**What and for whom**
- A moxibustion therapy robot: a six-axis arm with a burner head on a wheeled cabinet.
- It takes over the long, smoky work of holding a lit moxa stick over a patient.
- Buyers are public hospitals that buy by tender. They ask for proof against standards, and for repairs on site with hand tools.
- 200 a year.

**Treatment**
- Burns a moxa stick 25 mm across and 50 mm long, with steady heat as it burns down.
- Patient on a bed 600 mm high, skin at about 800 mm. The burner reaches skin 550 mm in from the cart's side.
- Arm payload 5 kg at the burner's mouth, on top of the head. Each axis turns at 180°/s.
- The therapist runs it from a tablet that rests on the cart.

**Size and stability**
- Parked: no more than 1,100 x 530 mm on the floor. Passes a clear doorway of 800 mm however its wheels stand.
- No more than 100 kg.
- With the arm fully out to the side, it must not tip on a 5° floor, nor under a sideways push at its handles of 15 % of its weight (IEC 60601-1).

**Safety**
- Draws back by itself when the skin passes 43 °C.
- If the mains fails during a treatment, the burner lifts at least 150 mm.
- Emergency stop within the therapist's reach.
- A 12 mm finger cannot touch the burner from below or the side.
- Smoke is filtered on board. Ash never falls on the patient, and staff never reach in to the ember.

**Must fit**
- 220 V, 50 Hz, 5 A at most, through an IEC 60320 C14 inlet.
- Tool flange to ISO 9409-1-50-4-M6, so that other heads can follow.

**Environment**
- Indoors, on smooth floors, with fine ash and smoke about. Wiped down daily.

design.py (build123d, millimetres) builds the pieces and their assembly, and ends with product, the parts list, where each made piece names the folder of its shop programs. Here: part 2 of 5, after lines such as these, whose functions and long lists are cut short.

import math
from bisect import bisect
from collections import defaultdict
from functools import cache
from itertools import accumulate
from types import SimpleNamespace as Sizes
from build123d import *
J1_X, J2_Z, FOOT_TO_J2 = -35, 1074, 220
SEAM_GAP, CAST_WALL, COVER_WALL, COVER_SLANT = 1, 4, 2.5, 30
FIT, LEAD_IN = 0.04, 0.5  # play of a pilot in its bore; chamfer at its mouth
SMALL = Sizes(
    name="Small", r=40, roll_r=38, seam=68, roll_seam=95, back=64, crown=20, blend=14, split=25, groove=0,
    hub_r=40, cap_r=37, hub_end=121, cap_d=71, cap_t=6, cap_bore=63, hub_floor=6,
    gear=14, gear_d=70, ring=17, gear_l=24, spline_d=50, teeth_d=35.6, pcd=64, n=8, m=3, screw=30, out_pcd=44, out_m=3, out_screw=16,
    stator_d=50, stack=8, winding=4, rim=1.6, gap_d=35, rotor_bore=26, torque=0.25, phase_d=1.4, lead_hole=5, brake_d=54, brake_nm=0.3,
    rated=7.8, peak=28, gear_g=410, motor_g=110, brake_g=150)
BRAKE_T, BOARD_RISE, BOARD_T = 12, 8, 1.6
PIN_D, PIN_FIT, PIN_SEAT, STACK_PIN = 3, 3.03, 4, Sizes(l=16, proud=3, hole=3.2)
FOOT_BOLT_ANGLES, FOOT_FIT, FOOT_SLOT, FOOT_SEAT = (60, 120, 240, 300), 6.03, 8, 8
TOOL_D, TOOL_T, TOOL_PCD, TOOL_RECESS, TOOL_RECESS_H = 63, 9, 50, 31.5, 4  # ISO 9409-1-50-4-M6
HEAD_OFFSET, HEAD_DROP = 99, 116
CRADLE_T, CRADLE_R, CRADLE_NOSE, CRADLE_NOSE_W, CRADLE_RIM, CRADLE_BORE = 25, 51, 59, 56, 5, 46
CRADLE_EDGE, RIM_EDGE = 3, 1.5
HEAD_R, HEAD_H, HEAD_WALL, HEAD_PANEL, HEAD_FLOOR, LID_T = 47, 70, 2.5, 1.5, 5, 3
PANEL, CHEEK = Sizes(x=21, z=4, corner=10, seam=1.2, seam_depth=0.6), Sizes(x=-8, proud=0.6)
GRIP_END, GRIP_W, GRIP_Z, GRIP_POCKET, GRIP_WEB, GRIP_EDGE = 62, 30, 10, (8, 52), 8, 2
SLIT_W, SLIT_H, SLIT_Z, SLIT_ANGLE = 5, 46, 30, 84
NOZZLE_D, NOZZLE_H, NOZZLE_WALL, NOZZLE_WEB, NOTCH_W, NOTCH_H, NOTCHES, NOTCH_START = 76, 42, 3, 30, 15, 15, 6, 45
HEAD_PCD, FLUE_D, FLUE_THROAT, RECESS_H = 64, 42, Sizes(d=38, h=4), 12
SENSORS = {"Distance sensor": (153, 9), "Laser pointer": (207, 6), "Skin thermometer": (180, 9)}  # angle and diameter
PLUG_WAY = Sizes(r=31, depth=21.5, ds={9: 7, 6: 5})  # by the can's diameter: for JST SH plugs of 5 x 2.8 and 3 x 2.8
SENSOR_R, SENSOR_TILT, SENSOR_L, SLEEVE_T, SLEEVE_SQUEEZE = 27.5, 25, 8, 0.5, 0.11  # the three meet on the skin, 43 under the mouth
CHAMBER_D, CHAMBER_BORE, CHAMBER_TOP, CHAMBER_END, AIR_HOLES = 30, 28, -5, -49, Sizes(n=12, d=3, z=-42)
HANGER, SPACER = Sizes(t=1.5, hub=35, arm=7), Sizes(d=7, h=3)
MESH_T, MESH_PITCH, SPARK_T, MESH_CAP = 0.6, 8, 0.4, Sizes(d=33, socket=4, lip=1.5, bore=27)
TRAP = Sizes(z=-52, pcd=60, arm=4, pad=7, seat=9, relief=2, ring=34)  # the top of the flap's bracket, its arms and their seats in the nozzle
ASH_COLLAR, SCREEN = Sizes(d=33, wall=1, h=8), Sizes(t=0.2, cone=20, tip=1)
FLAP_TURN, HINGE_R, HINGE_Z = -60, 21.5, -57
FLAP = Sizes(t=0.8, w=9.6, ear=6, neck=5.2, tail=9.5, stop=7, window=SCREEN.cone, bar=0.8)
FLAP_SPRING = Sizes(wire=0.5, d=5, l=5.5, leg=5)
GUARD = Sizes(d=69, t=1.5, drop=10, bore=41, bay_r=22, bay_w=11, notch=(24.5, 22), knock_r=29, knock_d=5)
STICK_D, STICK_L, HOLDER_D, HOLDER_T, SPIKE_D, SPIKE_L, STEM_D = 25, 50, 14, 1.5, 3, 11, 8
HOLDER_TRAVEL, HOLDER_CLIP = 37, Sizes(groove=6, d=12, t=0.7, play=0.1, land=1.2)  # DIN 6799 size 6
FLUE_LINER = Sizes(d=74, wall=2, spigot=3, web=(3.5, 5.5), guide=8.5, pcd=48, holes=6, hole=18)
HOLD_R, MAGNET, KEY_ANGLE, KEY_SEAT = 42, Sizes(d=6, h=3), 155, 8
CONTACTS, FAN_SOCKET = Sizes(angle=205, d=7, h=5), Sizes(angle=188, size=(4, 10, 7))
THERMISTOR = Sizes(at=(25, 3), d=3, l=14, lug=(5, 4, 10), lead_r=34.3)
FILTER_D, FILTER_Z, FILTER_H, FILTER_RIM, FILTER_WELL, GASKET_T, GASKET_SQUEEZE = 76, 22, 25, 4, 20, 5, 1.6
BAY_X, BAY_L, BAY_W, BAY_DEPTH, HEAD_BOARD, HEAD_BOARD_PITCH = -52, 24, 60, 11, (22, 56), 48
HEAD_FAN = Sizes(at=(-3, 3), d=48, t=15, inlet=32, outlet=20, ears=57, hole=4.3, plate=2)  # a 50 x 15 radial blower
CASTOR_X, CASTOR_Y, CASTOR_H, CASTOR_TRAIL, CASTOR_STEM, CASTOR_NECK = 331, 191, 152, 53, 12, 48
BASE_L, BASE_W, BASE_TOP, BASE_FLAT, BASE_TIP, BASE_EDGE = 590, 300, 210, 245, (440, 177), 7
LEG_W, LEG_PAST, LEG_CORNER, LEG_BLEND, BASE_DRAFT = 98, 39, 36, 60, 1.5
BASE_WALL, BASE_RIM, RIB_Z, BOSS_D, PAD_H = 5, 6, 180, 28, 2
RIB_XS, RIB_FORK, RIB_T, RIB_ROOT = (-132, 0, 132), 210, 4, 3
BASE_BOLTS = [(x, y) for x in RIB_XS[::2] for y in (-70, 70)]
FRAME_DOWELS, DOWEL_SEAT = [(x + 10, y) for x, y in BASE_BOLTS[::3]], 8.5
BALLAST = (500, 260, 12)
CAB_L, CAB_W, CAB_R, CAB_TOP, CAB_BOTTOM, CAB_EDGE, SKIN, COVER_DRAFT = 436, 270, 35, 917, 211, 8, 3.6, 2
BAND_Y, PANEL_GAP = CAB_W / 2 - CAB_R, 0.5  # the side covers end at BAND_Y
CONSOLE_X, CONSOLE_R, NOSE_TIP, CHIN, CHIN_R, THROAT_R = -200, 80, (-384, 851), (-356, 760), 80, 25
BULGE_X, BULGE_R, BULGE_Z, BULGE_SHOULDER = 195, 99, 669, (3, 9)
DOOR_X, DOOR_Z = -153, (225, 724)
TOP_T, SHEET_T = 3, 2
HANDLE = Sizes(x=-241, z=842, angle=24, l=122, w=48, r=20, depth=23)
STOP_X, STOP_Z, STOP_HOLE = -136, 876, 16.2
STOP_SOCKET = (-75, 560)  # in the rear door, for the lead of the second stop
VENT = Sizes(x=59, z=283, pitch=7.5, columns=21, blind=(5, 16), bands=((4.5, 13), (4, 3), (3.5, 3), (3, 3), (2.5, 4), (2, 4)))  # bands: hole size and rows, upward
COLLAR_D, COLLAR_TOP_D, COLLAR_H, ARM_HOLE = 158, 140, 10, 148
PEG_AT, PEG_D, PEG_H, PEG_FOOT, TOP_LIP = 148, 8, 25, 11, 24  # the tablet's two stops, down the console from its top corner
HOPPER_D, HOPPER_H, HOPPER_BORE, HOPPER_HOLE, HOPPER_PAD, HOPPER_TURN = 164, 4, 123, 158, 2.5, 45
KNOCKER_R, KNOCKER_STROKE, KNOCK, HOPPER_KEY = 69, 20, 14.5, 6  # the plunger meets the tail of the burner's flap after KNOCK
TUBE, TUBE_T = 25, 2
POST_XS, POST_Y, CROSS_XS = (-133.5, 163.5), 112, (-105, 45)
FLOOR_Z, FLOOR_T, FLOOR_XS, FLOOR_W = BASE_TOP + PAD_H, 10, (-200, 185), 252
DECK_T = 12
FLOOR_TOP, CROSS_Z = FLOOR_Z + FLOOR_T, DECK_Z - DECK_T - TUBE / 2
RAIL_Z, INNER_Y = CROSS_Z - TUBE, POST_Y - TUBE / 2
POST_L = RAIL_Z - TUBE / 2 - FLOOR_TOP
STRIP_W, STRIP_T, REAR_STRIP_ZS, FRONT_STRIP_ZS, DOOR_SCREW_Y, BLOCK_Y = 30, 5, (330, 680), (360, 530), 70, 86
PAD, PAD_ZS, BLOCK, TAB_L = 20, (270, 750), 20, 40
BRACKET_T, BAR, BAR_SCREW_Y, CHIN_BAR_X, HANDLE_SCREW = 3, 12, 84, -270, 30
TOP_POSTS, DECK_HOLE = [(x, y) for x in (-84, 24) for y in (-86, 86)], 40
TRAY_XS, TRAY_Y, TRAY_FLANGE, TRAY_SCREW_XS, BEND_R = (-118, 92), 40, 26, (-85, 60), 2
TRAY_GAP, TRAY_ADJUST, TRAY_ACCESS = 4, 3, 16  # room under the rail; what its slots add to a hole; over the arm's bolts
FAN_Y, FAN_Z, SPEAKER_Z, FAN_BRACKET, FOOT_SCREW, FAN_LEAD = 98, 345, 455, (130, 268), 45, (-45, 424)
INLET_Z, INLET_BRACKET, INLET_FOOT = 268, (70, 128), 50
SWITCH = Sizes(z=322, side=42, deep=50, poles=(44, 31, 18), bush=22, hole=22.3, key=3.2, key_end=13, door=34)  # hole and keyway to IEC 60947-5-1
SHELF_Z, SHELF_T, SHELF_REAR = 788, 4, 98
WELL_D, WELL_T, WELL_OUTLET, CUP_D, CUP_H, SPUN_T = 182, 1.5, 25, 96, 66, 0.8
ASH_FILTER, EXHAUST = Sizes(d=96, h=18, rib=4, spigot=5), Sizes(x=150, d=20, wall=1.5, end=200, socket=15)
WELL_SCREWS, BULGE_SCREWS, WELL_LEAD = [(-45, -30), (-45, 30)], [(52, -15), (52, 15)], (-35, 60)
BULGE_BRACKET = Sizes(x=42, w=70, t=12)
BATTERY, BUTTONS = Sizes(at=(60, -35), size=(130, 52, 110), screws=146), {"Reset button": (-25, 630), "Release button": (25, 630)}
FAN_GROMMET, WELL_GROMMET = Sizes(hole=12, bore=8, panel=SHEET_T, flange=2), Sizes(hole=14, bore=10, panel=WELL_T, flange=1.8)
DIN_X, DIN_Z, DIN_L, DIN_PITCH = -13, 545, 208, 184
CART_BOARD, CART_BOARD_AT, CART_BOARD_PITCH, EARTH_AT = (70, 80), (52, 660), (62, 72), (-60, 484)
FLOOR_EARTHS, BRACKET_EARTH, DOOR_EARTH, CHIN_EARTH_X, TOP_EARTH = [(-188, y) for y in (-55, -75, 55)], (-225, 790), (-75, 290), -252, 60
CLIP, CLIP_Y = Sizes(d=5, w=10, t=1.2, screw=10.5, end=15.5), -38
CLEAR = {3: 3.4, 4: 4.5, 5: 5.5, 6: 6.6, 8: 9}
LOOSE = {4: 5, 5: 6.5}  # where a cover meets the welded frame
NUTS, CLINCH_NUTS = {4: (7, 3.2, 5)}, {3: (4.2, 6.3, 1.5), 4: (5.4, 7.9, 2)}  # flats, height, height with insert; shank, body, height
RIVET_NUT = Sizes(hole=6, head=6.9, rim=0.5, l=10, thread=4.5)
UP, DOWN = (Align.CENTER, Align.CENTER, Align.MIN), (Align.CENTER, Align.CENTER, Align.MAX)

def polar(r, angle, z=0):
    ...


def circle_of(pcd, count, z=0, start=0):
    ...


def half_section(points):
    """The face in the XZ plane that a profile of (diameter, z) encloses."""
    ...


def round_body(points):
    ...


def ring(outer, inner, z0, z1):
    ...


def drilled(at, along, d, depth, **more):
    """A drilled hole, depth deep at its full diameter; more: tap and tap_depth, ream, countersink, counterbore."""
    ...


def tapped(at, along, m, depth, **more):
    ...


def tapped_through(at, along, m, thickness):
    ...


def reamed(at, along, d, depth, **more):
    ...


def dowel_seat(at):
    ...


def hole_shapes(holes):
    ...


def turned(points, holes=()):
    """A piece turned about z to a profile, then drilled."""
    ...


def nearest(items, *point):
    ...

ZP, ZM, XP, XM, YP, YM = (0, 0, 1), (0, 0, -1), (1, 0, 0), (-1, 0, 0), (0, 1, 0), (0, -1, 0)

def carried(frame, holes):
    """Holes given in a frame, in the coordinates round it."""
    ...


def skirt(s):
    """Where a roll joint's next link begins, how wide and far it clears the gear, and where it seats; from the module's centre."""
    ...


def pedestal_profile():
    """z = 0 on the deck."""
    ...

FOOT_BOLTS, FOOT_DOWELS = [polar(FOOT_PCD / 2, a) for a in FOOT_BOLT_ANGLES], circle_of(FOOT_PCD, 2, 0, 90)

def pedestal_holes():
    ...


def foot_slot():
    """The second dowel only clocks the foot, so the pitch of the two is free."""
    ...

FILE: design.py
def make_pedestal():
    blank, slot = turned(pedestal_profile(), pedestal_holes()), foot_slot()
    with BuildPart() as pedestal:
        add(blank)
        extrude(slot, FOOT_SEAT, dir=ZP, mode=Mode.SUBTRACT)
    return pedestal.part


# ---------------------------------------------------------------- Head

BOSS_H = HEAD_DROP - SMALL.roll_seam - SEAM_GAP
FLANGE_Z = HEAD_DROP - SMALL.roll_z - SMALL.gear_l - TOOL_T  # the tool flange's face
SKIRT_Z = HEAD_DROP - skirt(SMALL).step
RIM_R, HEAD_SCREWS = HEAD_R + HEAD_PANEL + 0.5, circle_of(HEAD_PCD, 3)
TOOL_SCREWS = [(x - HEAD_OFFSET, y, -CRADLE_T) for x, y, _ in circle_of(TOOL_PCD, 4, 0, 45)]
TOOL_DOWEL = (-HEAD_OFFSET - TOOL_PCD / 2, 0, FLANGE_Z)
BAY_SCREWS = [(BAY_X, way * HEAD_BOARD_PITCH / 2, BAY_DEPTH - CRADLE_T) for way in (-1, 1)]
BAY_COVER_SCREWS = [(BAY_X, way * (BAY_W / 2 + 6), -CRADLE_T) for way in (-1, 1)]
CHANNEL_W, CHANNEL_H, BAY_CORNER, BAY_RELIEF, BAY_COVER_T = 7, 5, 3.5, 2.5, 1
LEAD_BAY, CORD_GRIP = Sizes(x=-35, l=20, w=44, depth=9), Sizes(x=-74, l=8)
RECESS_D, MAGNETS = FLUE_LINER.d + 0.6, circle_of(2 * HOLD_R, 4, 0, 45)
BODY_KEY, CONTACTS_AT = polar(HOLD_R, KEY_ANGLE), polar(HOLD_R, CONTACTS.angle)


def cradle_plan():
    boss = SMALL.roll_r
    lean = math.degrees(math.acos((boss - CRADLE_R) / HEAD_OFFSET))
    x, y, _ = polar(boss, lean)
    u, v, _ = polar(CRADLE_R, lean)
    with BuildSketch() as plan:
        Circle(CRADLE_R)
        with Locations((-HEAD_OFFSET, 0)):
            Circle(boss)
        Polygon((x - HEAD_OFFSET, y), (x - HEAD_OFFSET, -y), (u, -v), (u, v), align=None)
        with Locations((CRADLE_NOSE / 2, 0)):
            RectangleRounded(CRADLE_NOSE, CRADLE_NOSE_W, 8)
        fillet([p for p in plan.vertices() if abs(math.hypot(p.X, p.Y) - CRADLE_R) < 0.01 and abs(abs(p.Y) - CRADLE_NOSE_W / 2) < 0.01], 12)
    return plan.face()


def cradle_holes():
    """Drilled from above, and from below."""
    to_leads = CRADLE_T - LEAD_BAY.depth + 0.5
    return ([*[drilled((x, y, -RECESS_H), ZM, CLEAR[3], CRADLE_T - RECESS_H + 0.5) for x, y, _ in HEAD_SCREWS], drilled(TOOL_DOWEL, ZM, 5.8, 8.5, ream=6, tap_depth=7.8),
             drilled((-HEAD_OFFSET, 0, FLANGE_Z), ZM, 12, 7.5),
             *[drilled(at, ZM, MAGNET.d + 0.1, MAGNET.h) for at in MAGNETS], reamed(BODY_KEY, ZM, PIN_D, KEY_SEAT), drilled(CONTACTS_AT, ZM, CONTACTS.d + 0.1, to_leads)],
            [*[drilled(at, ZP, CLEAR[6], 7.5, countersink=13.6) for at in TOOL_SCREWS], *[tapped(at, ZP, 3, 6) for at in BAY_SCREWS + BAY_COVER_SCREWS]])


def cradle_pockets():
    """The board's bay, its relief, the cable's channel and the room for the leads, as (middle, length, width, depth)."""
    return [((BAY_X, 0), BAY_L, BAY_W, BAY_DEPTH), ((BAY_X, 0), BAY_L, HEAD_BOARD_PITCH - 9, BAY_DEPTH + BAY_RELIEF),
            (((BAY_X - HEAD_OFFSET) / 2, 0), HEAD_OFFSET + BAY_X, CHANNEL_W, CHANNEL_H), ((LEAD_BAY.x, 0), LEAD_BAY.l, LEAD_BAY.w, LEAD_BAY.depth)]


def make_cradle():
    plan, holes, bore = cradle_plan(), hole_shapes(sum(cradle_holes(), [])), skirt(SMALL).bore
    with BuildPart() as cradle:
        extrude(plan, CRADLE_RIM, dir=ZP)  # the rim that the body stands in; its ends ramp down to the deck
        fillet(cradle.edges().group_by(Axis.Z)[-1], RIM_EDGE)
        Cylinder(RIM_R, CRADLE_RIM, align=UP, mode=Mode.SUBTRACT)
        split(bisect_by=Plane((0, 0, 0), z_dir=(1, 0, -1)))
        extrude(plan, CRADLE_T, dir=ZM)
        fillet(cradle.edges().group_by(Axis.Z)[0], CRADLE_EDGE)
        with Locations((-HEAD_OFFSET, 0, 0)):
            Cylinder(SMALL.roll_r, BOSS_H, align=UP)
        add(Pos(-HEAD_OFFSET, 0, 0) * round_body([(0, BOSS_H), (bore, BOSS_H), (bore, SKIRT_Z), (TOOL_D, SKIRT_Z, LEAD_IN), (TOOL_D, FLANGE_Z), (0, FLANGE_Z)]), mode=Mode.SUBTRACT)
        Cylinder(CRADLE_BORE / 2, CRADLE_T, align=DOWN, mode=Mode.SUBTRACT)
        Cylinder(RECESS_D / 2, RECESS_H, align=DOWN, mode=Mode.SUBTRACT)
        for middle, length, width, depth in cradle_pockets():
            with BuildSketch(Plane.XY.offset(-CRADLE_T)):
                with Locations(middle):
                    RectangleRounded(length, width, min(BAY_CORNER, width / 2 - 0.1))
            extrude(amount=depth, mode=Mode.SUBTRACT)
        add(holes, mode=Mode.SUBTRACT)
    return cradle.part


def make_bay_cover():
    """Under the cradle."""
    with BuildPart() as cover:
        with BuildSketch() as plan:
            front = LEAD_BAY.x + LEAD_BAY.l / 2 - 3
            with Locations((front, 0)):
                Rectangle(front - BAY_X + BAY_L / 2 + 2, BAY_W + 22, align=(Align.MAX, Align.CENTER))
                Rectangle(HEAD_OFFSET + front + 10, 18, align=(Align.MAX, Align.CENTER))
            Circle(NOZZLE_D / 2 + 0.5, mode=Mode.SUBTRACT)
            fillet(plan.vertices(), 3)
            with Locations(*[at[:2] for at in BAY_COVER_SCREWS]):
                Circle(CLEAR[3] / 2, mode=Mode.SUBTRACT)
        extrude(amount=BAY_COVER_T)
    return cover.part


def make_cord_grip():
    """Holds the head's cable in its channel, ahead of the plug."""
    with BuildPart() as grip:
        Box(CORD_GRIP.l, CHANNEL_W, CHANNEL_H)
        Cylinder(HEAD_CABLE_D / 2 - 0.1, CORD_GRIP.l, rotation=(0, 90, 0), mode=Mode.SUBTRACT)
    return grip.part


LID_BOSS_R, LID_BOSS_H, LEAD_R, LEAD_Z, FAN_LEAD_ANGLE = 4.25, 12, 41.5, HEAD_H - 9, 140
LID_SCREWS = [(GRIP_END - 9, 0, HEAD_H), *[polar(HEAD_R - LID_BOSS_R - 0.2, way * 125, HEAD_H) for way in (-1, 1)]]
FILTER_TOP, FAN_PLATE_Z = FILTER_Z + SPARK_T + FILTER_H, HEAD_H - HEAD_FAN.t
PROBE_AT = (*THERMISTOR.at, HEAD_H - HEAD_FAN.t / 2)  # its tip stands in the middle of the blower's outlet, where all the flue's gas passes
BLOWER_SCREWS = [(x + HEAD_FAN.at[0], y + HEAD_FAN.at[1]) for x, y, _ in circle_of(HEAD_FAN.ears, 2, 0, 45)]
SLITS = [Rot(0, 0, way * SLIT_ANGLE) * Pos(HEAD_R, 0, SLIT_Z) * Rot(0, 90, 0) for way in (1, -1)]


def panel_outline(grow=0):
    """The raised panel round the grip, seen from the side."""
    x, z = PANEL.x - grow, PANEL.z - grow
    with BuildSketch() as outline:
        with Locations((x, z)):
            Rectangle(HEAD_R + grow, HEAD_H - z, align=(Align.MIN, Align.MIN))
        fillet(nearest(outline.vertices(), x, z), PANEL.corner + grow)
    return Plane.XZ * outline.face()


def make_head_body():
    """With filter and blower it lifts off the cradle by its grip, and draws holder and stub out of the burner."""
    inside, raised, seam_edge = HEAD_R - HEAD_WALL, panel_outline(), panel_outline(PANEL.seam)
    with BuildPart() as seam:  # runs round the panel
        extrude(seam_edge, HEAD_R + HEAD_PANEL, both=True)
        extrude(raised, HEAD_R + HEAD_PANEL, both=True, mode=Mode.SUBTRACT)
        Cylinder(HEAD_R - PANEL.seam_depth, HEAD_H, align=UP, mode=Mode.SUBTRACT)
    with BuildPart() as body:
        extrude(raised, HEAD_R, both=True)
        Cylinder(HEAD_R + HEAD_PANEL, HEAD_H, align=UP, mode=Mode.INTERSECT)
        Cylinder(HEAD_R + CHEEK.proud, HEAD_H, align=UP)  # the cheeks round the slits
        split(bisect_by=Plane.YZ.offset(CHEEK.x))
        Cylinder(HEAD_R, HEAD_H, align=UP)
        add(seam.part, mode=Mode.SUBTRACT)
        with BuildSketch(Plane.XZ) as grip:
            with Locations((HEAD_R - 8, GRIP_Z)):
                Rectangle(GRIP_END - HEAD_R + 8, HEAD_H - GRIP_Z, align=(Align.MIN, Align.MIN))
            fillet(nearest(grip.vertices(), GRIP_END, GRIP_Z), 6)
        extrude(amount=GRIP_W / 2, both=True)
        fillet(body.edges().filter_by(Axis.Z).group_by(Axis.X)[-1], GRIP_EDGE)
        for way in (-1, 1):  # a finger pocket in each side of the grip
            with BuildSketch(Plane.XZ.offset(way * GRIP_WEB / 2)):
                with Locations((GRIP_END - 3 - GRIP_POCKET[0] / 2, GRIP_Z + 3 + GRIP_POCKET[1] / 2)):
                    RectangleRounded(*GRIP_POCKET, 3)
            extrude(amount=way * GRIP_W / 2, mode=Mode.SUBTRACT)
        ledge = FLUE_LINER.d + 0.2  # floor and ledge hold the liner, with air behind it; the filter stands on the ledge
        add(round_body([(0, 0), (ledge, 0), (ledge, HEAD_FLOOR), (2 * inside, HEAD_FLOOR), (2 * inside, FILTER_Z - 3), (ledge, FILTER_Z - 3), (ledge, FILTER_Z),
                        (FILTER_D + 0.6, FILTER_Z), (FILTER_D + 0.6, FILTER_Z + 2), (2 * inside, FILTER_Z + 2), (2 * inside, HEAD_H), (0, HEAD_H)]), mode=Mode.SUBTRACT)
        with Locations(*MAGNETS):
            Cylinder(MAGNET.d / 2 + 0.1, MAGNET.h, align=UP, mode=Mode.SUBTRACT)
        for at, d in ((BODY_KEY, PIN_D + 0.6), (CONTACTS_AT, CONTACTS.d + 0.2)):
            with Locations(at):
                Cylinder(d / 2, HEAD_FLOOR, align=UP, mode=Mode.SUBTRACT)
        with Locations(Rot(0, 0, CONTACTS.angle) * Pos(HOLD_R, 0, FILTER_Z)):
            Box(4.2, FAN_SOCKET.size[2] + 0.5, 10, mode=Mode.SUBTRACT)  # the lid's lead and its socket pass here
        with Locations(Rot(0, 0, FAN_SOCKET.angle) * Pos(LEAD_R + FAN_SOCKET.size[0] / 2, 0, LEAD_Z)):
            Box(2, *FAN_SOCKET.size[1:], align=(Align.MIN, Align.CENTER, Align.CENTER))
        with Locations(*LID_SCREWS[1:]):
            Cylinder(LID_BOSS_R, LID_BOSS_H, align=DOWN)
        with Locations(*LID_SCREWS):
            Cylinder(2, 7.5, align=DOWN, mode=Mode.SUBTRACT)  # for the inserts
        for slit in SLITS:
            with BuildSketch(Plane(slit)):
                SlotOverall(SLIT_H + 0.4, SLIT_W + 0.4)
            extrude(amount=2 * HEAD_WALL, both=True, mode=Mode.SUBTRACT)
    return body.part


def make_head_window():
    """Closes each slit, and shows how brown the filter is; z = 0 on the body's outside."""
    with BuildPart() as window:
        with BuildSketch():
            SlotOverall(SLIT_H + 0.3, SLIT_W + 0.3)
        extrude(amount=-HEAD_WALL + 0.5)
    return window.part


def fan_screws(fan, z=0):
    return circle_of(fan.pitch * math.sqrt(2), 4, z, 45)


def make_head_lid():
    """Carries the blower, which blows over the thermistor into the skirt, and out through a ring of slots."""
    spigot = 2 * (HEAD_R - HEAD_WALL) - 0.5
    screw_holes = hole_shapes([*[drilled((*at, LID_T), ZM, CLEAR[4], LID_T, countersink=9.1) for at in BLOWER_SCREWS],
                               *[drilled((x, y, LID_T), ZM, CLEAR[3], LID_T, countersink=6.8) for x, y, _ in LID_SCREWS]])
    slots = [Rot(0, 0, a) * Pos(FILTER_D / 2 - 6.5, 0) for a in range(0, 360, 10)]
    with BuildPart() as lid:
        with BuildSketch():
            Circle(HEAD_R)
            with Locations((GRIP_END / 2, 0)):
                RectangleRounded(GRIP_END, GRIP_W, GRIP_EDGE)
        extrude(amount=LID_T)
        chamfer(lid.edges().group_by(Axis.Z)[-1], 0.8)
        revolve(half_section([(FILTER_D - 4, 0), (spigot, 0), (spigot, -3, 0.8), (FILTER_D, -3), (FILTER_D, -HEAD_FAN.t), (FILTER_D - 4, -HEAD_FAN.t)]), Axis.Z)
        with Locations(*[at[:2] for at in LID_SCREWS[1:]]):
            Cylinder(LID_BOSS_R + 0.25, 3, align=DOWN, mode=Mode.SUBTRACT)
        with BuildSketch():  # outlet of the cleaned air
            with Locations(*[slot for slot in slots if all((slot.position - Vector(*at)).length > 8 for at in BLOWER_SCREWS)]):
                SlotOverall(7, 2.6)
        extrude(amount=LID_T, mode=Mode.SUBTRACT)
        add(screw_holes, mode=Mode.SUBTRACT)
        with Locations(Rot(0, 0, FAN_LEAD_ANGLE) * Pos(FILTER_D / 2 - 1, 0, LEAD_Z - HEAD_H + 1.5)):
            Box(4, 5, HEAD_FAN.t, align=DOWN, mode=Mode.SUBTRACT)  # for the leads
        with Locations(THERMISTOR.at):  # the thermistor's lug
            Box(*THERMISTOR.lug, align=(Align.CENTER, Align.MAX, Align.MAX))
            with Locations((0, 0, -HEAD_FAN.t / 2)):
                Cylinder(THERMISTOR.d / 2 + 0.1, THERMISTOR.l, rotation=(90, 0, 0), mode=Mode.SUBTRACT)
    return lid.part


def make_fan_plate():
    """Shuts the lid's skirt round the blower's inlet, and presses a gasket on the filter's rim, so that all air passes the filter."""
    foot, mouth = FILTER_TOP + GASKET_T - GASKET_SQUEEZE - FAN_PLATE_Z, FILTER_D - 2 * FILTER_RIM
    with BuildPart() as fan_plate:
        revolve(half_section([(0, 0), (FILTER_D, 0), (FILTER_D, foot), (mouth, foot), (mouth, -HEAD_FAN.plate), (0, -HEAD_FAN.plate)]), Axis.Z)
        with Locations(HEAD_FAN.at):
            Hole(HEAD_FAN.inlet / 2)
        with Locations(*BLOWER_SCREWS):
            Hole(CLEAR[4] / 2)
    return fan_plate.part


def make_smoke_fan():
    """z = 0 on its inlet's face."""
    fan = HEAD_FAN
    with BuildPart() as blower:
        with BuildSketch():
            Circle(fan.d / 2)
            SlotCenterToCenter(fan.ears, 7.5, rotation=45)
            with Locations((0, -fan.d / 2)):
                Rectangle(fan.d / 2 + 1, fan.outlet, align=(Align.MIN, Align.MIN))
            with Locations(*circle_of(fan.ears, 2, 0, 45)):
                Circle(fan.hole / 2, mode=Mode.SUBTRACT)
        extrude(amount=fan.t)
        revolve(half_section(ring(fan.inlet, 20, 0, fan.t - 1)), Axis.Z, mode=Mode.SUBTRACT)
        with Locations((10, 1 - fan.d / 2, 1)):
            Box(fan.d / 2, fan.outlet - 2, fan.t - 2, align=Align.MIN, mode=Mode.SUBTRACT)
    return blower.part


def make_fan_socket():
    with BuildPart() as socket:
        Box(*FAN_SOCKET.size)
    return socket.part


def make_filter_gasket():
    return turned(ring(FILTER_D, FILTER_D - 2 * FILTER_RIM, 0, GASKET_T))


def web_z(r):
    """The underside of the nozzle's web is a cone, square to the sensors."""
    return (NOZZLE_D / 2 - NOZZLE_WALL - r) * math.tan(math.radians(SENSOR_TILT)) - NOZZLE_WEB


def nozzle_profile():
    """z = 0 on the cradle's underside. The burner hangs free in the flue, where room air sweeps between it and the sensors.
    The throat leaves that air 427 mm2, and the 6 Pa across it draw a tenth of the blower's air through the burner."""
    bore = NOZZLE_D - 2 * NOZZLE_WALL
    return [(FLUE_THROAT.d, 2, LEAD_IN), (CRADLE_BORE - FIT, 2, 0.3), (CRADLE_BORE - FIT, 0), (NOZZLE_D, 0, 0.3), (NOZZLE_D, -NOZZLE_H, 1), (bore, -NOZZLE_H, LEAD_IN),
            (bore, -NOZZLE_WEB), (FLUE_D, web_z(FLUE_D / 2)), (FLUE_D, -2 * FLUE_THROAT.h), (FLUE_THROAT.d, -FLUE_THROAT.h)]


def sensor_seat(name):
    """In the nozzle: z = 0 on the sensor's face, -z the way it looks."""
    return Rot(0, 0, SENSORS[name][0]) * Pos(SENSOR_R, 0, web_z(SENSOR_R)) * Rot(0, SENSOR_TILT, 0)


def nozzle_holes():
    """From above: the threads, and the ways for the sensors' plugs."""
    return [*[tapped(at, ZM, 3, 9) for at in HEAD_SCREWS], *[drilled(polar(PLUG_WAY.r, a), ZM, PLUG_WAY.ds[d], PLUG_WAY.depth) for a, d in SENSORS.values()]]


def trap_seats():
    """Spot faces in the web for the three arms of the flap's bracket, and a deeper one for the flap's tail."""
    return [*circle_of(TRAP.pcd, 3, TRAP.z + CRADLE_T), polar(TRAP.pcd / 2, FLAP_TURN, TRAP.z + CRADLE_T + TRAP.relief)]


def trap_holes():
    return [tapped(at, ZP, 3, 7) for at in trap_seats()[:-1]]


def sensor_holes():
    return [hole for name, (_, d) in SENSORS.items() for hole in carried(sensor_seat(name), [drilled((0, 0, 0), ZP, d + 2 * SLEEVE_T, SENSOR_L)])]


def make_nozzle():
    blank = turned(nozzle_profile(), nozzle_holes() + sensor_holes() + trap_holes())
    with BuildPart() as nozzle:
        add(blank)
        with Locations(*trap_seats()):
            Cylinder(TRAP.seat / 2, NOZZLE_H, align=DOWN, mode=Mode.SUBTRACT)
        for k in range(NOTCHES):
            with BuildSketch(Plane.YZ.rotated((0, 0, NOTCH_START + 360 * k / NOTCHES)).offset(FLUE_D / 2)):
                with Locations((0, -NOZZLE_H)):
                    SlotOverall(2 * NOTCH_H, NOTCH_W, rotation=90)
            extrude(amount=FLUE_D / 2, mode=Mode.SUBTRACT)
    return nozzle.part


def flue_liner_profile():
    """Keeps the smoke off the body, and is its spigot in the cradle; its web guides the stick's holder."""
    s, (low, high) = FLUE_LINER, FLUE_LINER.web
    bore = s.d - 2 * s.wall
    return [(s.guide, low), (bore, low), (bore, -s.spigot), (s.d, -s.spigot, LEAD_IN), (s.d, FILTER_Z, LEAD_IN), (bore, FILTER_Z), (bore, high), (s.guide, high)]


def flue_liner_holes():
    low, high = FLUE_LINER.web
    return [drilled(at, ZP, FLUE_LINER.hole, high - low + 0.5) for at in circle_of(FLUE_LINER.pcd, FLUE_LINER.holes, low)]


def make_flue_liner():
    return turned(flue_liner_profile(), flue_liner_holes())


# The burner. The stick stands on an open mesh, and breathes through the chamber's holes and the gap under the cap, where no ash lies.
# Its ash falls on a cone of gauze, and slides off into the gutter round it: the 0.6 cm3 of four minutes leave three quarters of the cone clear.
# Mesh, cone and flap pass half of the ember's radiation: at 500 C, 340 W/m2 on the skin where the sensors meet, and 530 at 30 under the mouth.
# Collar, cone and sprung flap hang from the nozzle in the incoming air, clear of the burner; only the knocker, over the hopper, opens the flap.

HANGER_Z, COLLAR_END = SPACER.h - RECESS_H, TRAP.z - FLAP.t - ASH_COLLAR.h
GUARD_Z = TRAP.z - FLAP.t - GUARD.drop - GUARD.t  # its underside


def chamber_holes():
    return [drilled(polar(CHAMBER_D / 2, a, AIR_HOLES.z), polar(-1, a), AIR_HOLES.d, 2) for a in range(0, 360, 360 // AIR_HOLES.n)]


def make_burning_chamber():
    return turned(ring(CHAMBER_D, CHAMBER_BORE, CHAMBER_END, CHAMBER_TOP), chamber_holes())


def hanger_outline():
    """Three thin arms on ceramic spacers are all that joins burner and head."""
    with BuildSketch() as outline:
        Circle(HANGER.hub / 2)
        with PolarLocations(HEAD_PCD / 4, len(HEAD_SCREWS)):
            SlotCenterToCenter(HEAD_PCD / 2, HANGER.arm)
        fillet([v for v in outline.vertices() if abs(math.hypot(v.X, v.Y) - HANGER.hub / 2) < 0.01], 2)
        Circle(CHAMBER_D / 2 + 0.1, mode=Mode.SUBTRACT)
        with Locations(*HEAD_SCREWS):
            Circle(CLEAR[3] / 2, mode=Mode.SUBTRACT)
    return outline.face()


def make_burner_hanger():
    return plate(hanger_outline(), HANGER.t)


def make_ceramic_spacer():
    return turned(ring(SPACER.d, 3.2, 0, SPACER.h))


def mesh_cap_profile():
    """z = 0 on the chamber's end."""
    s, socket = MESH_CAP, CHAMBER_D + 0.1
    return [(socket, s.socket, 0.3), (s.d, s.socket, 0.2), (s.d, -s.lip, 0.3), (s.bore, -s.lip, 0.2), (s.bore, -MESH_T), (socket, -MESH_T)]


def make_mesh_cap():
    return turned(mesh_cap_profile())


def make_ash_mesh():
    """Four wires each way in a rim: 85 % open."""
    with BuildPart() as mesh:
        with BuildSketch():
            with GridLocations(MESH_PITCH, 0, 4, 1):
                Rectangle(MESH_T, CHAMBER_D)
            with GridLocations(0, MESH_PITCH, 1, 4):
                Rectangle(CHAMBER_D, MESH_T)
            Circle(CHAMBER_D / 2 - 0.1, mode=Mode.INTERSECT)
        extrude(amount=-MESH_T)
        revolve(half_section(ring(CHAMBER_D - 0.2, MESH_CAP.bore, -MESH_T, 0)), Axis.Z)
    return mesh.part


def make_ash_collar():
    return turned(ring(ASH_COLLAR.d, ASH_COLLAR.d - 2 * ASH_COLLAR.wall, 0, ASH_COLLAR.h))


FLAP_Z, BRACKET_Z = COLLAR_END - SCREEN.t - FLAP.t - HINGE_Z, TRAP.z - FLAP.t - HINGE_Z  # their undersides, from the hinge
FLAP_OPEN = math.degrees(math.atan2(BRACKET_Z, FLAP.stop) - math.asin((FLAP_Z + FLAP.t) / math.hypot(FLAP.stop, BRACKET_Z)))  # the tail meets the bracket's end

def hinge_ears(y, tip, back):
    return Sizes(plane=Plane.YZ, span=(-FLAP.ear / 2, FLAP.ear / 2), t=FLAP.t, radii=[FLAP.t] * 2, corners=[(y, tip), (y, back), (-y, back), (-y, tip)])


FLAP_SHEET, FLAP_BRACKET_SHEET = hinge_ears(-FLAP.w / 2, FLAP.ear / 2, FLAP_Z), hinge_ears(FLAP.w / 2 + FLAP.t + 0.3, -FLAP.ear / 2, BRACKET_Z + FLAP.t)


def hinge_leaf(sheet, z, outline, pin_hole):
    """An outline about the burner's axis, and two ears bent from its neck; the hinge is the y axis."""
    ears, flat = folded(sheet), Pos(-HINGE_R, 0, z) * outline
    with BuildPart() as leaf:
        add(ears)
        fillet([e for e in leaf.edges().filter_by(Axis.Y) if abs(e.center().Z - sheet.corners[0][1]) < 0.01], 0.4 * FLAP.ear)
        Cylinder(pin_hole / 2, 2 * FLAP.w, rotation=(90, 0, 0), mode=Mode.SUBTRACT)
        extrude(flat, FLAP.t, dir=ZP)
    return leaf.part


def make_ash_flap():
    """The cross in its window keeps a finger from the gauze."""
    with BuildSketch() as outline:
        Circle(TRAP.ring / 2)
        Rectangle(HINGE_R + FLAP.tail, FLAP.neck, align=(Align.MIN, Align.CENTER))
        Circle(FLAP.window / 2, mode=Mode.SUBTRACT)
        with PolarLocations(0, 2, 45, 180):
            Rectangle(FLAP.window + 2, FLAP.bar)
    return hinge_leaf(FLAP_SHEET, FLAP_Z, outline.face(), PIN_D + 0.25)


def make_flap_bracket():
    with BuildSketch() as outline:
        Circle(TRAP.ring / 2)
        Rectangle(HINGE_R + FLAP.stop, FLAP.neck, align=(Align.MIN, Align.CENTER))
        with PolarLocations(TRAP.pcd / 2, 3, -FLAP_TURN):
            Rectangle(TRAP.pcd / 2, TRAP.arm, align=(Align.MAX, Align.CENTER))
            Circle(TRAP.pad / 2)
            Circle(CLEAR[3] / 2, mode=Mode.SUBTRACT)
        Circle(CHAMBER_D / 2, mode=Mode.SUBTRACT)
    return hinge_leaf(FLAP_BRACKET_SHEET, BRACKET_Z, outline.face(), PIN_D + 0.1)


def make_flap_spring():
    """As fitted, 80 degrees wound up: 6 N mm, ten times what the flap's weight asks."""
    s, r = FLAP_SPRING, (FLAP_SPRING.d - FLAP_SPRING.wire) / 2
    tips = (FLAP_Z + FLAP.t + 0.1, BRACKET_Z)
    with BuildPart() as spring:
        Cylinder(s.d / 2, s.l, rotation=(90, 0, 0))
        for way, tip in zip(SIDES, tips):
            root = Vector(0, way * (s.l / 2 - s.wire), way * r)
            run = Vector(s.leg, root.Y, tip) - root
            with Locations(Plane(root, z_dir=run)):
                Cylinder(s.wire / 2, run.length, align=UP)
        Cylinder(s.d / 2 - s.wire, s.l, rotation=(90, 0, 0), mode=Mode.SUBTRACT)
    return spring.part


def make_ash_screen():
    s = SCREEN
    top = (s.cone - s.tip) / 2
    return turned([(0, top), (s.tip, top), (s.cone, 0), (ASH_COLLAR.d, 0), (ASH_COLLAR.d, -s.t), (s.cone - s.t, -s.t), (s.tip - s.t, top - s.t), (0, top - s.t)])


def guard_outline():
    """Shuts the nozzle's mouth and notches to a finger of 12, and covers the flap's tail but for the knocker's hole."""
    first_sensor, *_, last_sensor = sorted(angle for angle, _ in SENSORS.values())
    bay = CenterArc((0, 0), GUARD.bay_r, first_sensor, last_sensor - first_sensor)
    with BuildSketch() as outline:
        Circle(GUARD.d / 2)
        Circle(GUARD.bore / 2, mode=Mode.SUBTRACT)
        SlotArc(bay, GUARD.bay_w, mode=Mode.SUBTRACT)  # the sensors look through here
        with Locations(Rot(0, 0, FLAP_TURN)):
            RectangleRounded(*GUARD.notch, 2, align=(Align.MIN, Align.CENTER), mode=Mode.SUBTRACT)  # the flap's neck swings here
            with Locations((GUARD.knock_r, 0)):
                Circle(GUARD.knock_d / 2, mode=Mode.SUBTRACT)
        with Locations(*circle_of(TRAP.pcd, 3)):
            Circle(CLEAR[3] / 2, mode=Mode.SUBTRACT)
    return outline.face()


def make_scald_guard():
    return plate(guard_outline(), GUARD.t)


def make_spark_screen():
    return turned(ring(FILTER_D, FILTER_WELL, 0, SPARK_T))


STICK_TOP, SPIKE = CHAMBER_END + STICK_L, [(SPIKE_D, 0), (SPIKE_D, 3 - SPIKE_L), (1, -SPIKE_L), (0, -SPIKE_L)]
CLIP_SEAT = FLUE_LINER.web[1] + HOLDER_TRAVEL - STICK_TOP
CLIP_GROOVE = (CLIP_SEAT, CLIP_SEAT + HOLDER_CLIP.t + HOLDER_CLIP.play)


def stick_holder_profile(grooved=True):
    """A weight, spiked into the stick's top, that keeps the ember on the mesh; z = 0 on the stick. It slides in the liner's web, and its clip stops
    the spike 2 over the mesh. Nobody touches it: the stub comes out with the body, and a new stick is pushed on against the web."""
    (low, high), groove = CLIP_GROOVE, HOLDER_CLIP.groove
    top, neck = high + HOLDER_CLIP.land, [(STEM_D, high), (groove, high), (groove, low), (STEM_D, low)] if grooved else []
    return [(0, top), (STEM_D, top, 0.3), *neck, (STEM_D, HOLDER_T), (HOLDER_D, HOLDER_T, 0.3), (HOLDER_D, 0, 0.3), *SPIKE]


def make_stick_holder():
    return turned(stick_holder_profile())


def make_holder_clip():
    s = HOLDER_CLIP
    with BuildPart() as clip:
        with BuildSketch():
            Circle(s.d / 2)
            Circle(s.groove / 2, mode=Mode.SUBTRACT)
            Polygon((0, -2.6), (1.5, -2.6), (s.d / 2, -3.4), (s.d / 2, 3.4), (1.5, 2.6), (0, 2.6), align=None, mode=Mode.SUBTRACT)
        extrude(amount=s.t)
    return clip.part


def make_moxa_stick():
    return turned([(STICK_D, 0), (STICK_D, -STICK_L, 2), (0, -STICK_L), *SPIKE[::-1]])


def make_smoke_filter():
    """Its pleats stand round a closed thimble, which takes the holder's stem."""
    pleats, hub, top = FILTER_D - 2 * FILTER_RIM, FILTER_WELL + 4, FILTER_H - 1
    return turned([(0, top), (FILTER_WELL, top), (FILTER_WELL, 0), (hub, 0), (hub, 1), (pleats, 1), (pleats, 0), (FILTER_D, 0),
                   (FILTER_D, FILTER_H), (pleats, FILTER_H), (pleats, top), (hub, top), (hub, FILTER_H), (0, FILTER_H)])


def make_sensor(name):
    """A sealed can; z = 0 on its face."""
    d = SENSORS[name][1]
    return turned([(0, SENSOR_L), (d, SENSOR_L), (d, 0, 0.5), (d / 2, 0), (d / 2, 1), (0, 1)])


def make_sensor_sleeve(d):
    """A push fit, and a heat break."""
    return turned(ring(d + 2 * (SLEEVE_T + SLEEVE_SQUEEZE), d - 2 * SLEEVE_SQUEEZE, 0, SENSOR_L))


def make_round_unit(d, length):
    """A magnet, a probe or one half of a contact set."""
    return turned([(0, 0), (d, 0, 0.15), (d, length, 0.15), (0, length)])


def make_head_board():
    with BuildPart() as board:
        with BuildSketch():
            RectangleRounded(*HEAD_BOARD, 3)
            with GridLocations(0, HEAD_BOARD_PITCH, 1, 2):
                Circle(1.6, mode=Mode.SUBTRACT)
        extrude(amount=BOARD_T)
    return board.part


# ---------------------------------------------------------------- Base

CASTORS = [(sx * CASTOR_X, sy * CASTOR_Y) for sx in (1, -1) for sy in (-1, 1)]


def base_plan():
    with BuildSketch() as plan:
        Rectangle(BASE_L, BASE_W)
        for x, y in CASTORS:
            with Locations(Location((x, y), math.degrees(math.atan2(y / CASTOR_Y, x / CASTOR_X))) * Pos(LEG_PAST - 100, 0)):
                RectangleRounded(200, LEG_W, LEG_CORNER)
        fillet([v for v in plan.vertices() if abs(abs(v.X) - BASE_L / 2) < 0.01 or abs(abs(v.Y) - BASE_W / 2) < 0.01], LEG_BLEND)
    return plan.face()


def base_crown(drop=0):
    """Flat under the cabinet, falling away along the legs."""
    with BuildPart() as crown:
        with BuildSketch(Plane.XZ):
            with BuildLine():
                line = Polyline((BASE_TIP[0], BASE_TIP[1] - drop), (BASE_TIP[0], 100), (0, 100), (0, BASE_TOP - drop), (BASE_FLAT, BASE_TOP - drop))
                TangentArc(line @ 1, line @ 0, tangent=(1, 0))
            make_face()
        revolve(axis=Axis.Z)
    return crown.part


def boss(x, y, d, z0, z1, stock=0):
    """Widens upward, for draft."""
    return Pos(x, y, 0) * round_body([(0, z0 - stock), (d - 0.07 * stock, z0 - stock), (d + 0.07 * (z1 - z0), z1), (0, z1)])


def crown_edges(body):
    """Where the crown meets the sides."""
    top = [f for f in body.faces() if f.normal_at().Z > 0.8]
    sides = [f for f in body.faces() if abs(f.normal_at().Z) < 0.1]
    return [e for f in top for e in f.edges() if any(e.is_same(o) for side in sides for o in side.edges())]


def base_outside(stock=0):
    """stock lies on the frame's pads."""
    plan, crown = Pos(0, 0, CASTOR_H) * base_plan(), base_crown()
    with BuildPart() as base:
        extrude(plan, BASE_TOP - CASTOR_H + 5, dir=ZP, taper=BASE_DRAFT)
        add(crown, mode=Mode.INTERSECT)
        fillet(crown_edges(base), BASE_EDGE)
        with Locations(*[(x, y, BASE_TOP) for x, y in BASE_BOLTS]):
            Cone(BOSS_D / 2 + 1, BOSS_D / 2 + 1 - 0.1 * (PAD_H + stock), PAD_H + stock, align=UP)
    return base.part


def rib_section():
    """y = 0 on the rib's edge; it widens upward and blends into the ceiling."""
    edge, high = RIB_T / 2, BASE_TOP - BASE_WALL - RIB_Z - 1
    half = [(edge, 0), (edge + 0.8, high + 0.1), (3 * RIB_T, high + 0.1), (3 * RIB_T, high + 2)]
    with BuildSketch() as section:
        Polygon(*half, *[(-x, y) for x, y in half[::-1]], align=None)
        fillet([v for v in section.vertices() if v.Y > 1 and abs(v.X) < RIB_T], RIB_ROOT)
    return section.face()


def base_room(stock=0, core_print=0):
    """The ribbed hollow underneath; stock lies on the castors' seats and the ballast's bosses."""
    mouth, ceiling = Pos(0, 0, CASTOR_H) * Face(base_plan().outer_wire().offset_2d(-BASE_RIM)), base_crown(BASE_WALL)
    forks = [(math.copysign(RIB_FORK, x), math.copysign(BASE_BOLTS[0][1], y)) for x, y in CASTORS]
    lines = [*[((x, -BASE_W), (x, BASE_W)) for x in RIB_XS], *[(forks[a], forks[b]) for a, b in ((0, 1), (2, 3), (0, 2), (1, 3))], *zip(CASTORS, forks)]
    runs = [(a, Vector(*b) - Vector(*a)) for a, b in lines]
    ribs = [Solid.extrude(Plane((*a, RIB_Z + 1), x_dir=Vector(ZP).cross(run), z_dir=run) * rib_section(), run) for a, run in runs]
    bosses = [*[boss(x, y, BOSS_D, RIB_Z, BASE_TOP, stock) for x, y in BASE_BOLTS], *[boss(x, y, CASTOR_NECK - 2, CASTOR_H, BASE_TOP, stock) for x, y in CASTORS],
              *[boss(x, y, 10, RIB_Z + 1, BASE_TOP) for x, y in forks]]
    with BuildPart() as room:
        extrude(mouth, BASE_TOP - CASTOR_H, dir=ZP, taper=BASE_DRAFT)
        add(ceiling, mode=Mode.INTERSECT)
        fillet(crown_edges(room), RIB_ROOT)
        if core_print:
            extrude(mouth, core_print, dir=ZM, taper=2 * BASE_DRAFT)
        add(ribs + bosses, mode=Mode.SUBTRACT)
    return room.part


def base_holes():
    """Each boss takes a frame bolt from above and a ballast bolt from below."""
    return [*[tapped((x, y, CASTOR_H), ZP, CASTOR_STEM, 21) for x, y in CASTORS], *[tapped_through((x, y, RIB_Z), ZP, 8, FLOOR_Z - RIB_Z) for x, y in BASE_BOLTS],
            *[dowel_seat((x, y, FLOOR_Z)) for x, y in FRAME_DOWELS], drilled((EXHAUST.x, 0, BASE_TOP), ZM, EXHAUST.d + 4, BASE_WALL + 1)]


def make_base():
    outside, room, holes = base_outside(), base_room(), hole_shapes(base_holes())
    with BuildPart() as base:
        add(outside)
        add(room, mode=Mode.SUBTRACT)
        add(holes, mode=Mode.SUBTRACT)
    return base.part


# ---------------------------------------------------------------- Frame

def plate(outline, thickness, holes=()):
    """A laser-cut plate on z = 0, then drilled."""
    drills = hole_shapes(holes)
    with BuildPart() as piece:
        extrude(outline, thickness, dir=ZP)
        if drills:
            add(drills, mode=Mode.SUBTRACT)
    return piece.part


def panel(x0, x1, width, corner, holes=()):
    """A rounded rectangle with cut holes of (x, y, diameter)."""
    with BuildSketch() as outline:
        with Locations(((x0 + x1) / 2, 0)):
            RectangleRounded(x1 - x0, width, corner)
        for x, y, d in holes:
            with Locations((x, y)):
                Circle(d / 2, mode=Mode.SUBTRACT)
    return outline.face()


def ballast_outline():
    return panel(-BALLAST[0] / 2, BALLAST[0] / 2, BALLAST[1], 15, [*[(x, y, 10) for x, y in BASE_BOLTS], *[(way * EXHAUST.x, 0, EXHAUST.d + 10) for way in (-1, 1)]])


def make_ballast():
    return plate(ballast_outline(), BALLAST[2])


FOOT_IN = 15  # from a bracket's upright to the screws in its foot
TRAY_FEET = [(x, TRAY_Y + FOOT_IN) for x in TRAY_SCREW_XS]
FAN_FEET = [(VENT.x + dx, way * (FAN_Y - FOOT_IN)) for way in (-1, 1) for dx in (-FOOT_SCREW, FOOT_SCREW)]
INLET_X = SHEET_T + 0.5 - CAB_L / 2
INLET_FEET = [(INLET_X + INLET_FOOT - 12, way * 22) for way in (-1, 1)]
BATTERY_FEET = [(BATTERY.at[0] + way * BATTERY.screws / 2, BATTERY.at[1]) for way in (-1, 1)]


def floor_outline():
    return panel(*FLOOR_XS, FLOOR_W, 6, [(EXHAUST.x, 0, EXHAUST.d + 1)])


def floor_holes():
    return [*[drilled((x, y, FLOOR_T), ZM, d, FLOOR_T + 0.5) for d, spots in ((CLEAR[8], BASE_BOLTS), (CLEAR[6], FRAME_DOWELS)) for x, y in spots],
            *[tapped_through((x, y, FLOOR_T), ZM, 5, FLOOR_T) for x, y in TRAY_FEET + FAN_FEET + INLET_FEET + BATTERY_FEET],
            *[tapped_through((x, y, FLOOR_T), ZM, 4, FLOOR_T) for x, y in FLOOR_EARTHS]]


def make_floor_plate():
    return plate(floor_outline(), FLOOR_T, floor_holes())


def deck_outline():
    return panel(CROSS_XS[0] - TUBE / 2 - 4, CROSS_XS[1] + TUBE / 2 + 4, 2 * POST_Y + TUBE - 10, 6, [(J1_X, 0, DECK_HOLE)])


def deck_holes():
    return [*[drilled((x + J1_X, y, DECK_T), ZM, CLEAR[8], DECK_T + 0.5) for x, y, _ in FOOT_BOLTS], *[dowel_seat((x + J1_X, y, DECK_T)) for x, y, _ in FOOT_DOWELS],
            *[tapped_through((x, y, DECK_T), ZM, 4, DECK_T) for x, y in TOP_POSTS]]


def make_deck():
    return plate(deck_outline(), DECK_T, deck_holes())


def sawn(side, wall, length, holes=()):
    """Square tube (or bar, without wall) along z from 0."""
    drills = hole_shapes(holes)
    with BuildPart() as piece:
        with BuildSketch():
            if wall:
                RectangleRounded(side, side, wall + 1)
                RectangleRounded(side - 2 * wall, side - 2 * wall, 1, mode=Mode.SUBTRACT)
            else:
                Rectangle(side, side)
        extrude(amount=length)
        if drills:
            add(drills, mode=Mode.SUBTRACT)
    return piece.part


RAIL_X, RAIL_L, CROSS_L = POST_XS[0] - TUBE / 2, POST_XS[1] - POST_XS[0] + TUBE, 2 * POST_Y + TUBE
BAR_L, BLOCK_L = 2 * (INNER_Y - BRACKET_T), CAB_L / 2 - SKIN - POST_XS[1] - TUBE / 2


def make_post():
    return sawn(TUBE, TUBE_T, POST_L)


def rail_holes():
    return [drilled((0, TUBE / 2, x - RAIL_X), YM, RIVET_NUT.hole, TUBE_T + 0.5) for x in TRAY_SCREW_XS]


def make_side_rail():
    return sawn(TUBE, TUBE_T, RAIL_L, rail_holes())


def make_cross_tube():
    return sawn(TUBE, TUBE_T, CROSS_L)


def bar_holes():
    return [tapped_through((0, BAR / 2, BAR_L / 2 + way * BAR_SCREW_Y), YM, 5, BAR) for way in (-1, 1)]


def make_console_bar():
    return sawn(BAR, 0, BAR_L, bar_holes())


def strip_outline():
    return panel(-STRIP_W / 2, STRIP_W / 2, 2 * INNER_Y, 1, [(0, way * BLOCK_Y, 6) for way in (-1, 1)])


def strip_holes():
    return [*[tapped_through((0, way * DOOR_SCREW_Y, STRIP_T), ZM, 5, STRIP_T) for way in (-1, 1)], tapped_through((0, CLIP_Y + CLIP.screw, STRIP_T), ZM, 4, STRIP_T)]


def make_brace():
    return plate(strip_outline(), STRIP_T, strip_holes())


SLOPE = math.degrees(math.atan2(CAB_TOP - NOSE_TIP[1], CONSOLE_X - NOSE_TIP[0]))
CONSOLE = Pos(CONSOLE_X, 0, CAB_TOP) * Rot(0, -SLOPE, 0)  # z stands square to the console, -x runs down it
HANDLE_SCREWS = [(HANDLE.x + way * HANDLE_SCREW * math.cos(math.radians(HANDLE.angle)), HANDLE.z + way * HANDLE_SCREW * math.sin(math.radians(HANDLE.angle))) for way in (-1, 1)]


def console_bracket_outline():
    under = lambda far: (lambda p: (p.X, p.Z))((CONSOLE * Pos(-far, 0, -TOP_T - 1.5)).position)
    front, low = POST_XS[0] + 4, CHIN[1] + SHEET_T + 1.5
    with BuildSketch() as outline:
        Polygon((front, low + 12), (front, STOP_Z - 20), under(25), under(PEG_AT + 14), (CHIN[0] + 20, low + 32), (CHIN_BAR_X - 16, low), (CHIN_BAR_X + 20, low), (-CAB_L / 2, low + 12), align=None)
        fillet(outline.vertices(), 4)
        with Locations(*HANDLE_SCREWS, BRACKET_EARTH):
            Circle(CLEAR[4] / 2, mode=Mode.SUBTRACT)
    return outline.face()


def make_console_bracket():
    return plate(console_bracket_outline(), BRACKET_T)


def shelf_outline():
    """Round the well's axis."""
    with BuildSketch() as outline:
        with Locations((SHELF_REAR - BULGE_X, 0)):
            Rectangle(POST_XS[1] + TUBE - SHELF_REAR, 2 * INNER_Y, align=(Align.MIN, Align.CENTER))
        Circle(WELL_D / 2 - 3)
        fillet([v for v in outline.vertices() if abs(v.Y) > 1], 3)
        Circle(WELL_OUTLET / 2 + 1.5, mode=Mode.SUBTRACT)
        with Locations(*WELL_SCREWS, *BULGE_SCREWS):
            Circle(CLEAR[4] / 2, mode=Mode.SUBTRACT)
        with Locations(WELL_LEAD):
            Circle(WELL_GROMMET.hole, mode=Mode.SUBTRACT)
    return outline.face()


def make_shelf():
    return plate(shelf_outline(), SHELF_T)


def make_bulge_bracket():
    """Bonded inside the bulge and screwed up against the shelf: it holds the top of the front cover. z = 0 under the shelf."""
    b = BULGE_BRACKET
    with BuildPart() as bracket:
        with BuildSketch():
            with Locations((b.x, 0)):
                RectangleRounded(BULGE_R, b.w, 8, align=(Align.MIN, Align.CENTER))
            Circle(BULGE_R - SKIN, mode=Mode.INTERSECT)
            with Locations(*BULGE_SCREWS):
                Circle(2.5, mode=Mode.SUBTRACT)  # for the inserts
        extrude(amount=-b.t)
    return bracket.part


def tab_outline():
    """Welded on a post; a side cover's screw goes through it lengthwise of the cart, straight in from the open front or rear."""
    return panel(-PAD / 2, TAB_L - PAD / 2, PAD, 2, [(0, 0, LOOSE[4])])


def make_cover_tab():
    return plate(tab_outline(), SHEET_T)


PAD_SCREW = CAB_W / 2 - SKIN - BLOCK_Y
PAD_T = PAD_SCREW + PAD / 2


def pad_holes():
    return [drilled((PAD / 2, 0, PAD_SCREW), XM, 5, 9)]


def make_cover_pad():
    return sawn(PAD, 0, PAD_T, pad_holes())


def block_holes():
    return [tapped((0, 0, 0), ZP, 5, 13)]


def make_cover_block():
    return sawn(BLOCK, 0, BLOCK_L, block_holes())


# ---------------------------------------------------------------- Bent and spun sheet

def turn_at(corners, k):
    """How far a line of corners turns at its k-th corner: left is positive."""
    a, b = Vector(*corners[k]) - Vector(*corners[k - 1]), Vector(*corners[k + 1]) - Vector(*corners[k])
    return math.degrees(math.atan2(a.X * b.Y - a.Y * b.X, a.dot(b)))


def sheet_section(corners, radii, t):
    """Sheet that lies to the left of a line of corners, bent there with these inside radii."""
    points = [Vector(*c) for c in corners]
    lefts = [Vector(0, 0, 1).cross(b - a).normalized() for a, b in zip(points, points[1:])]
    other = [p + (a + b) * (t / (1 + a.dot(b))) for p, a, b in zip(points, [lefts[0], *lefts], [*lefts, lefts[-1]])]
    with BuildSketch() as section_sketch:
        add(Face(Wire.make_polygon([*points, *other[::-1]])))
        for k, r in enumerate(radii, 1):
            inside, outside = (other[k], points[k]) if turn_at(corners, k) > 0 else (points[k], other[k])
            fillet(nearest(section_sketch.vertices(), *inside), r)
            fillet(nearest(section_sketch.vertices(), *outside), r + t)
    return section_sketch.face()


def folded(sheet):
    """The section lies in sheet.plane and runs along its normal over sheet.span."""
    face = sheet.plane.offset(sheet.span[0]) * sheet_section(sheet.corners, sheet.radii, sheet.t)
    return Solid.extrude(face, sheet.plane.z_dir * (sheet.span[1] - sheet.span[0]))


def between(a, b, far):
    k = far / math.dist(a, b)
    return (a[0] + (b[0] - a[0]) * k, a[1] + (b[1] - a[1]) * k)


BAND = (PANEL_GAP - BAND_Y, BAND_Y - PANEL_GAP)
TOP_FRONT = BULGE_R - BULGE_SHOULDER[0] - SKIN - 1.2
TOP_SHEET = Sizes(plane=Plane.XZ, span=BAND, t=TOP_T, corners=[(BULGE_X + TOP_FRONT, CAB_TOP), (CONSOLE_X, CAB_TOP), NOSE_TIP, between(NOSE_TIP, CHIN, TOP_LIP)], radii=[CONSOLE_R - TOP_T, CAB_EDGE - TOP_T])
CHIN_SHEET = Sizes(plane=Plane.XZ, span=BAND, t=SHEET_T, corners=[between(NOSE_TIP, CHIN, TOP_LIP + PANEL_GAP), CHIN, (-CAB_L / 2, CHIN[1]), (-CAB_L / 2, DOOR_Z[1])], radii=[CHIN_R - SHEET_T, THROAT_R])
DOOR_SHEET = Sizes(plane=Plane.XY, span=(CAB_BOTTOM, DOOR_Z[1] - PANEL_GAP), t=SHEET_T, radii=[CAB_R - SHEET_T] * 2,
                   corners=[(DOOR_X - PANEL_GAP, CAB_W / 2), (-CAB_L / 2, CAB_W / 2), (-CAB_L / 2, -CAB_W / 2), (DOOR_X - PANEL_GAP, -CAB_W / 2)])
TRAY_TOP, TRAY_LIP = RAIL_Z - TUBE / 2 - TRAY_GAP, POST_Y + TUBE / 2 + RIVET_NUT.rim
TRAY_SHEET = Sizes(plane=Plane.YZ, span=TRAY_XS, t=SHEET_T, radii=[BEND_R] * 3,
                   corners=[(TRAY_LIP, RAIL_Z + 9), (TRAY_LIP, TRAY_TOP), (TRAY_Y, TRAY_TOP), (TRAY_Y, FLOOR_TOP), (TRAY_Y + TRAY_FLANGE, FLOOR_TOP)])
FAN_SHEET = Sizes(plane=Plane.YZ, span=(-FAN_BRACKET[0] / 2, FAN_BRACKET[0] / 2), t=SHEET_T, radii=[BEND_R],
                  corners=[(-FAN_Y - SHEET_T, FLOOR_TOP + FAN_BRACKET[1]), (-FAN_Y - SHEET_T, FLOOR_TOP), (TRAY_FLANGE - FAN_Y - SHEET_T, FLOOR_TOP)])
INLET_SHEET = Sizes(plane=Plane.XZ, span=(-INLET_BRACKET[0] / 2, INLET_BRACKET[0] / 2), t=SHEET_T, radii=[BEND_R],
                    corners=[(INLET_X, FLOOR_TOP + INLET_BRACKET[1]), (INLET_X, FLOOR_TOP), (INLET_X + INLET_FOOT, FLOOR_TOP)])
HOPPER = Pos(BULGE_X, 0, CAB_TOP) * Rot(0, 0, HOPPER_TURN)
PEGS = [CONSOLE * Pos(-PEG_AT, way * BAR_SCREW_Y, 0) for way in (-1, 1)]
DOOR_SCREWS = [(y, z) for z in REAR_STRIP_ZS for y in (-DOOR_SCREW_Y, DOOR_SCREW_Y)]
DOOR_CORNER = 6
INLET = Sizes(w=50, h=35.5, core=31, t=3, cut=(27.5, 31.5), screws=40, behind=44, tabs=7, tab=8)  # IEC 60320 C14 with fuse


def top_cover_holes():
    sunk = lambda at: drilled(at, ZM, CLEAR[4], TOP_T + 0.3, countersink=9.1)
    return [*[sunk((x, y, CAB_TOP)) for x, y in TOP_POSTS], *carried(CONSOLE, [sunk((-TOP_EARTH, 0, 0))])]


def make_top_cover():
    sheet, holes = folded(TOP_SHEET), hole_shapes(top_cover_holes())
    with BuildPart() as cover:
        add(sheet)
        with BuildSketch(Plane.XY.offset(CAB_TOP)):
            with Locations((CAB_L / 2 - SKIN - PANEL_GAP, 0)):
                Rectangle(BULGE_R, CAB_W, align=(Align.MIN, Align.CENTER))
            with Locations((BULGE_X, 0)):
                Circle(TOP_FRONT - 0.1, mode=Mode.SUBTRACT)
                Circle(HOPPER_HOLE / 2)
            with Locations((J1_X, 0)):
                Circle(ARM_HOLE / 2)
        extrude(amount=-TOP_T, mode=Mode.SUBTRACT)
        with Locations(*PEGS):
            Cylinder(LOOSE[5] / 2, 3 * TOP_T, mode=Mode.SUBTRACT)
        with Locations(HOPPER * Pos(-HOPPER_HOLE / 2, 0, 0)):  # keyway of the hopper ring
            Box(4, HOPPER_KEY + 0.6, 3 * TOP_T, mode=Mode.SUBTRACT)
        add(holes, mode=Mode.SUBTRACT)
    return cover.part


def make_chin():
    with BuildPart() as chin:
        add(folded(CHIN_SHEET))
        with Locations(*[(CHIN_BAR_X, way * BAR_SCREW_Y, CHIN[1]) for way in (-1, 1)]):
            Cylinder(LOOSE[5] / 2, 3 * SHEET_T, mode=Mode.SUBTRACT)
        with Locations((CHIN_EARTH_X, 0, CHIN[1])):
            Cylinder(CLEAR[4] / 2, 3 * SHEET_T, mode=Mode.SUBTRACT)
    return chin.part


def make_rear_door():
    low = DOOR_Z[0] + PANEL_GAP
    with BuildPart() as door:
        add(folded(DOOR_SHEET))
        with Locations(*[(-CAB_L / 2, way * (BAND[1] + CAB_R), low) for way in (-1, 1)]):
            Box(CAB_L, 2 * CAB_R, 40, align=DOWN, mode=Mode.SUBTRACT)
        fillet([e for e in door.edges().filter_by(Axis.Y) if abs(e.center().X - DOOR_X + PANEL_GAP) < 0.01], DOOR_CORNER)
        with BuildSketch(Plane.YZ.offset(-CAB_L / 2)):
            with Locations(*DOOR_SCREWS):
                Circle(LOOSE[5] / 2)
            with Locations(DOOR_EARTH):
                Circle(CLEAR[4] / 2)
            with Locations((0, INLET_Z)):
                RectangleRounded(INLET.w + 3, INLET.h + 3, 3)
            with Locations((0, SWITCH.z)):
                Circle(SWITCH.door / 2)
            with Locations(*BUTTONS.values(), STOP_SOCKET):
                Circle(STOP_HOLE / 2)
        extrude(amount=SHEET_T, mode=Mode.SUBTRACT)
    return door.part


def grid(middle, pitch):
    return [(middle[0] + i * pitch[0] / 2, middle[1] + j * pitch[1] / 2) for i in (-1, 1) for j in (-1, 1)]


DIN_SCREWS = [(DIN_X + way * DIN_PITCH / 2, DIN_Z) for way in (-1, 1)]


def clinch_hole(at, along, m):
    return drilled(at, along, CLINCH_NUTS[m][0], SHEET_T + 0.5)


def tray_holes():
    at = lambda x, z: (x, TRAY_Y, z)
    return [*[clinch_hole(at(*p), YP, 4) for p in (*DIN_SCREWS, EARTH_AT)], *[clinch_hole(at(*p), YP, 3) for p in grid(CART_BOARD_AT, CART_BOARD_PITCH)]]
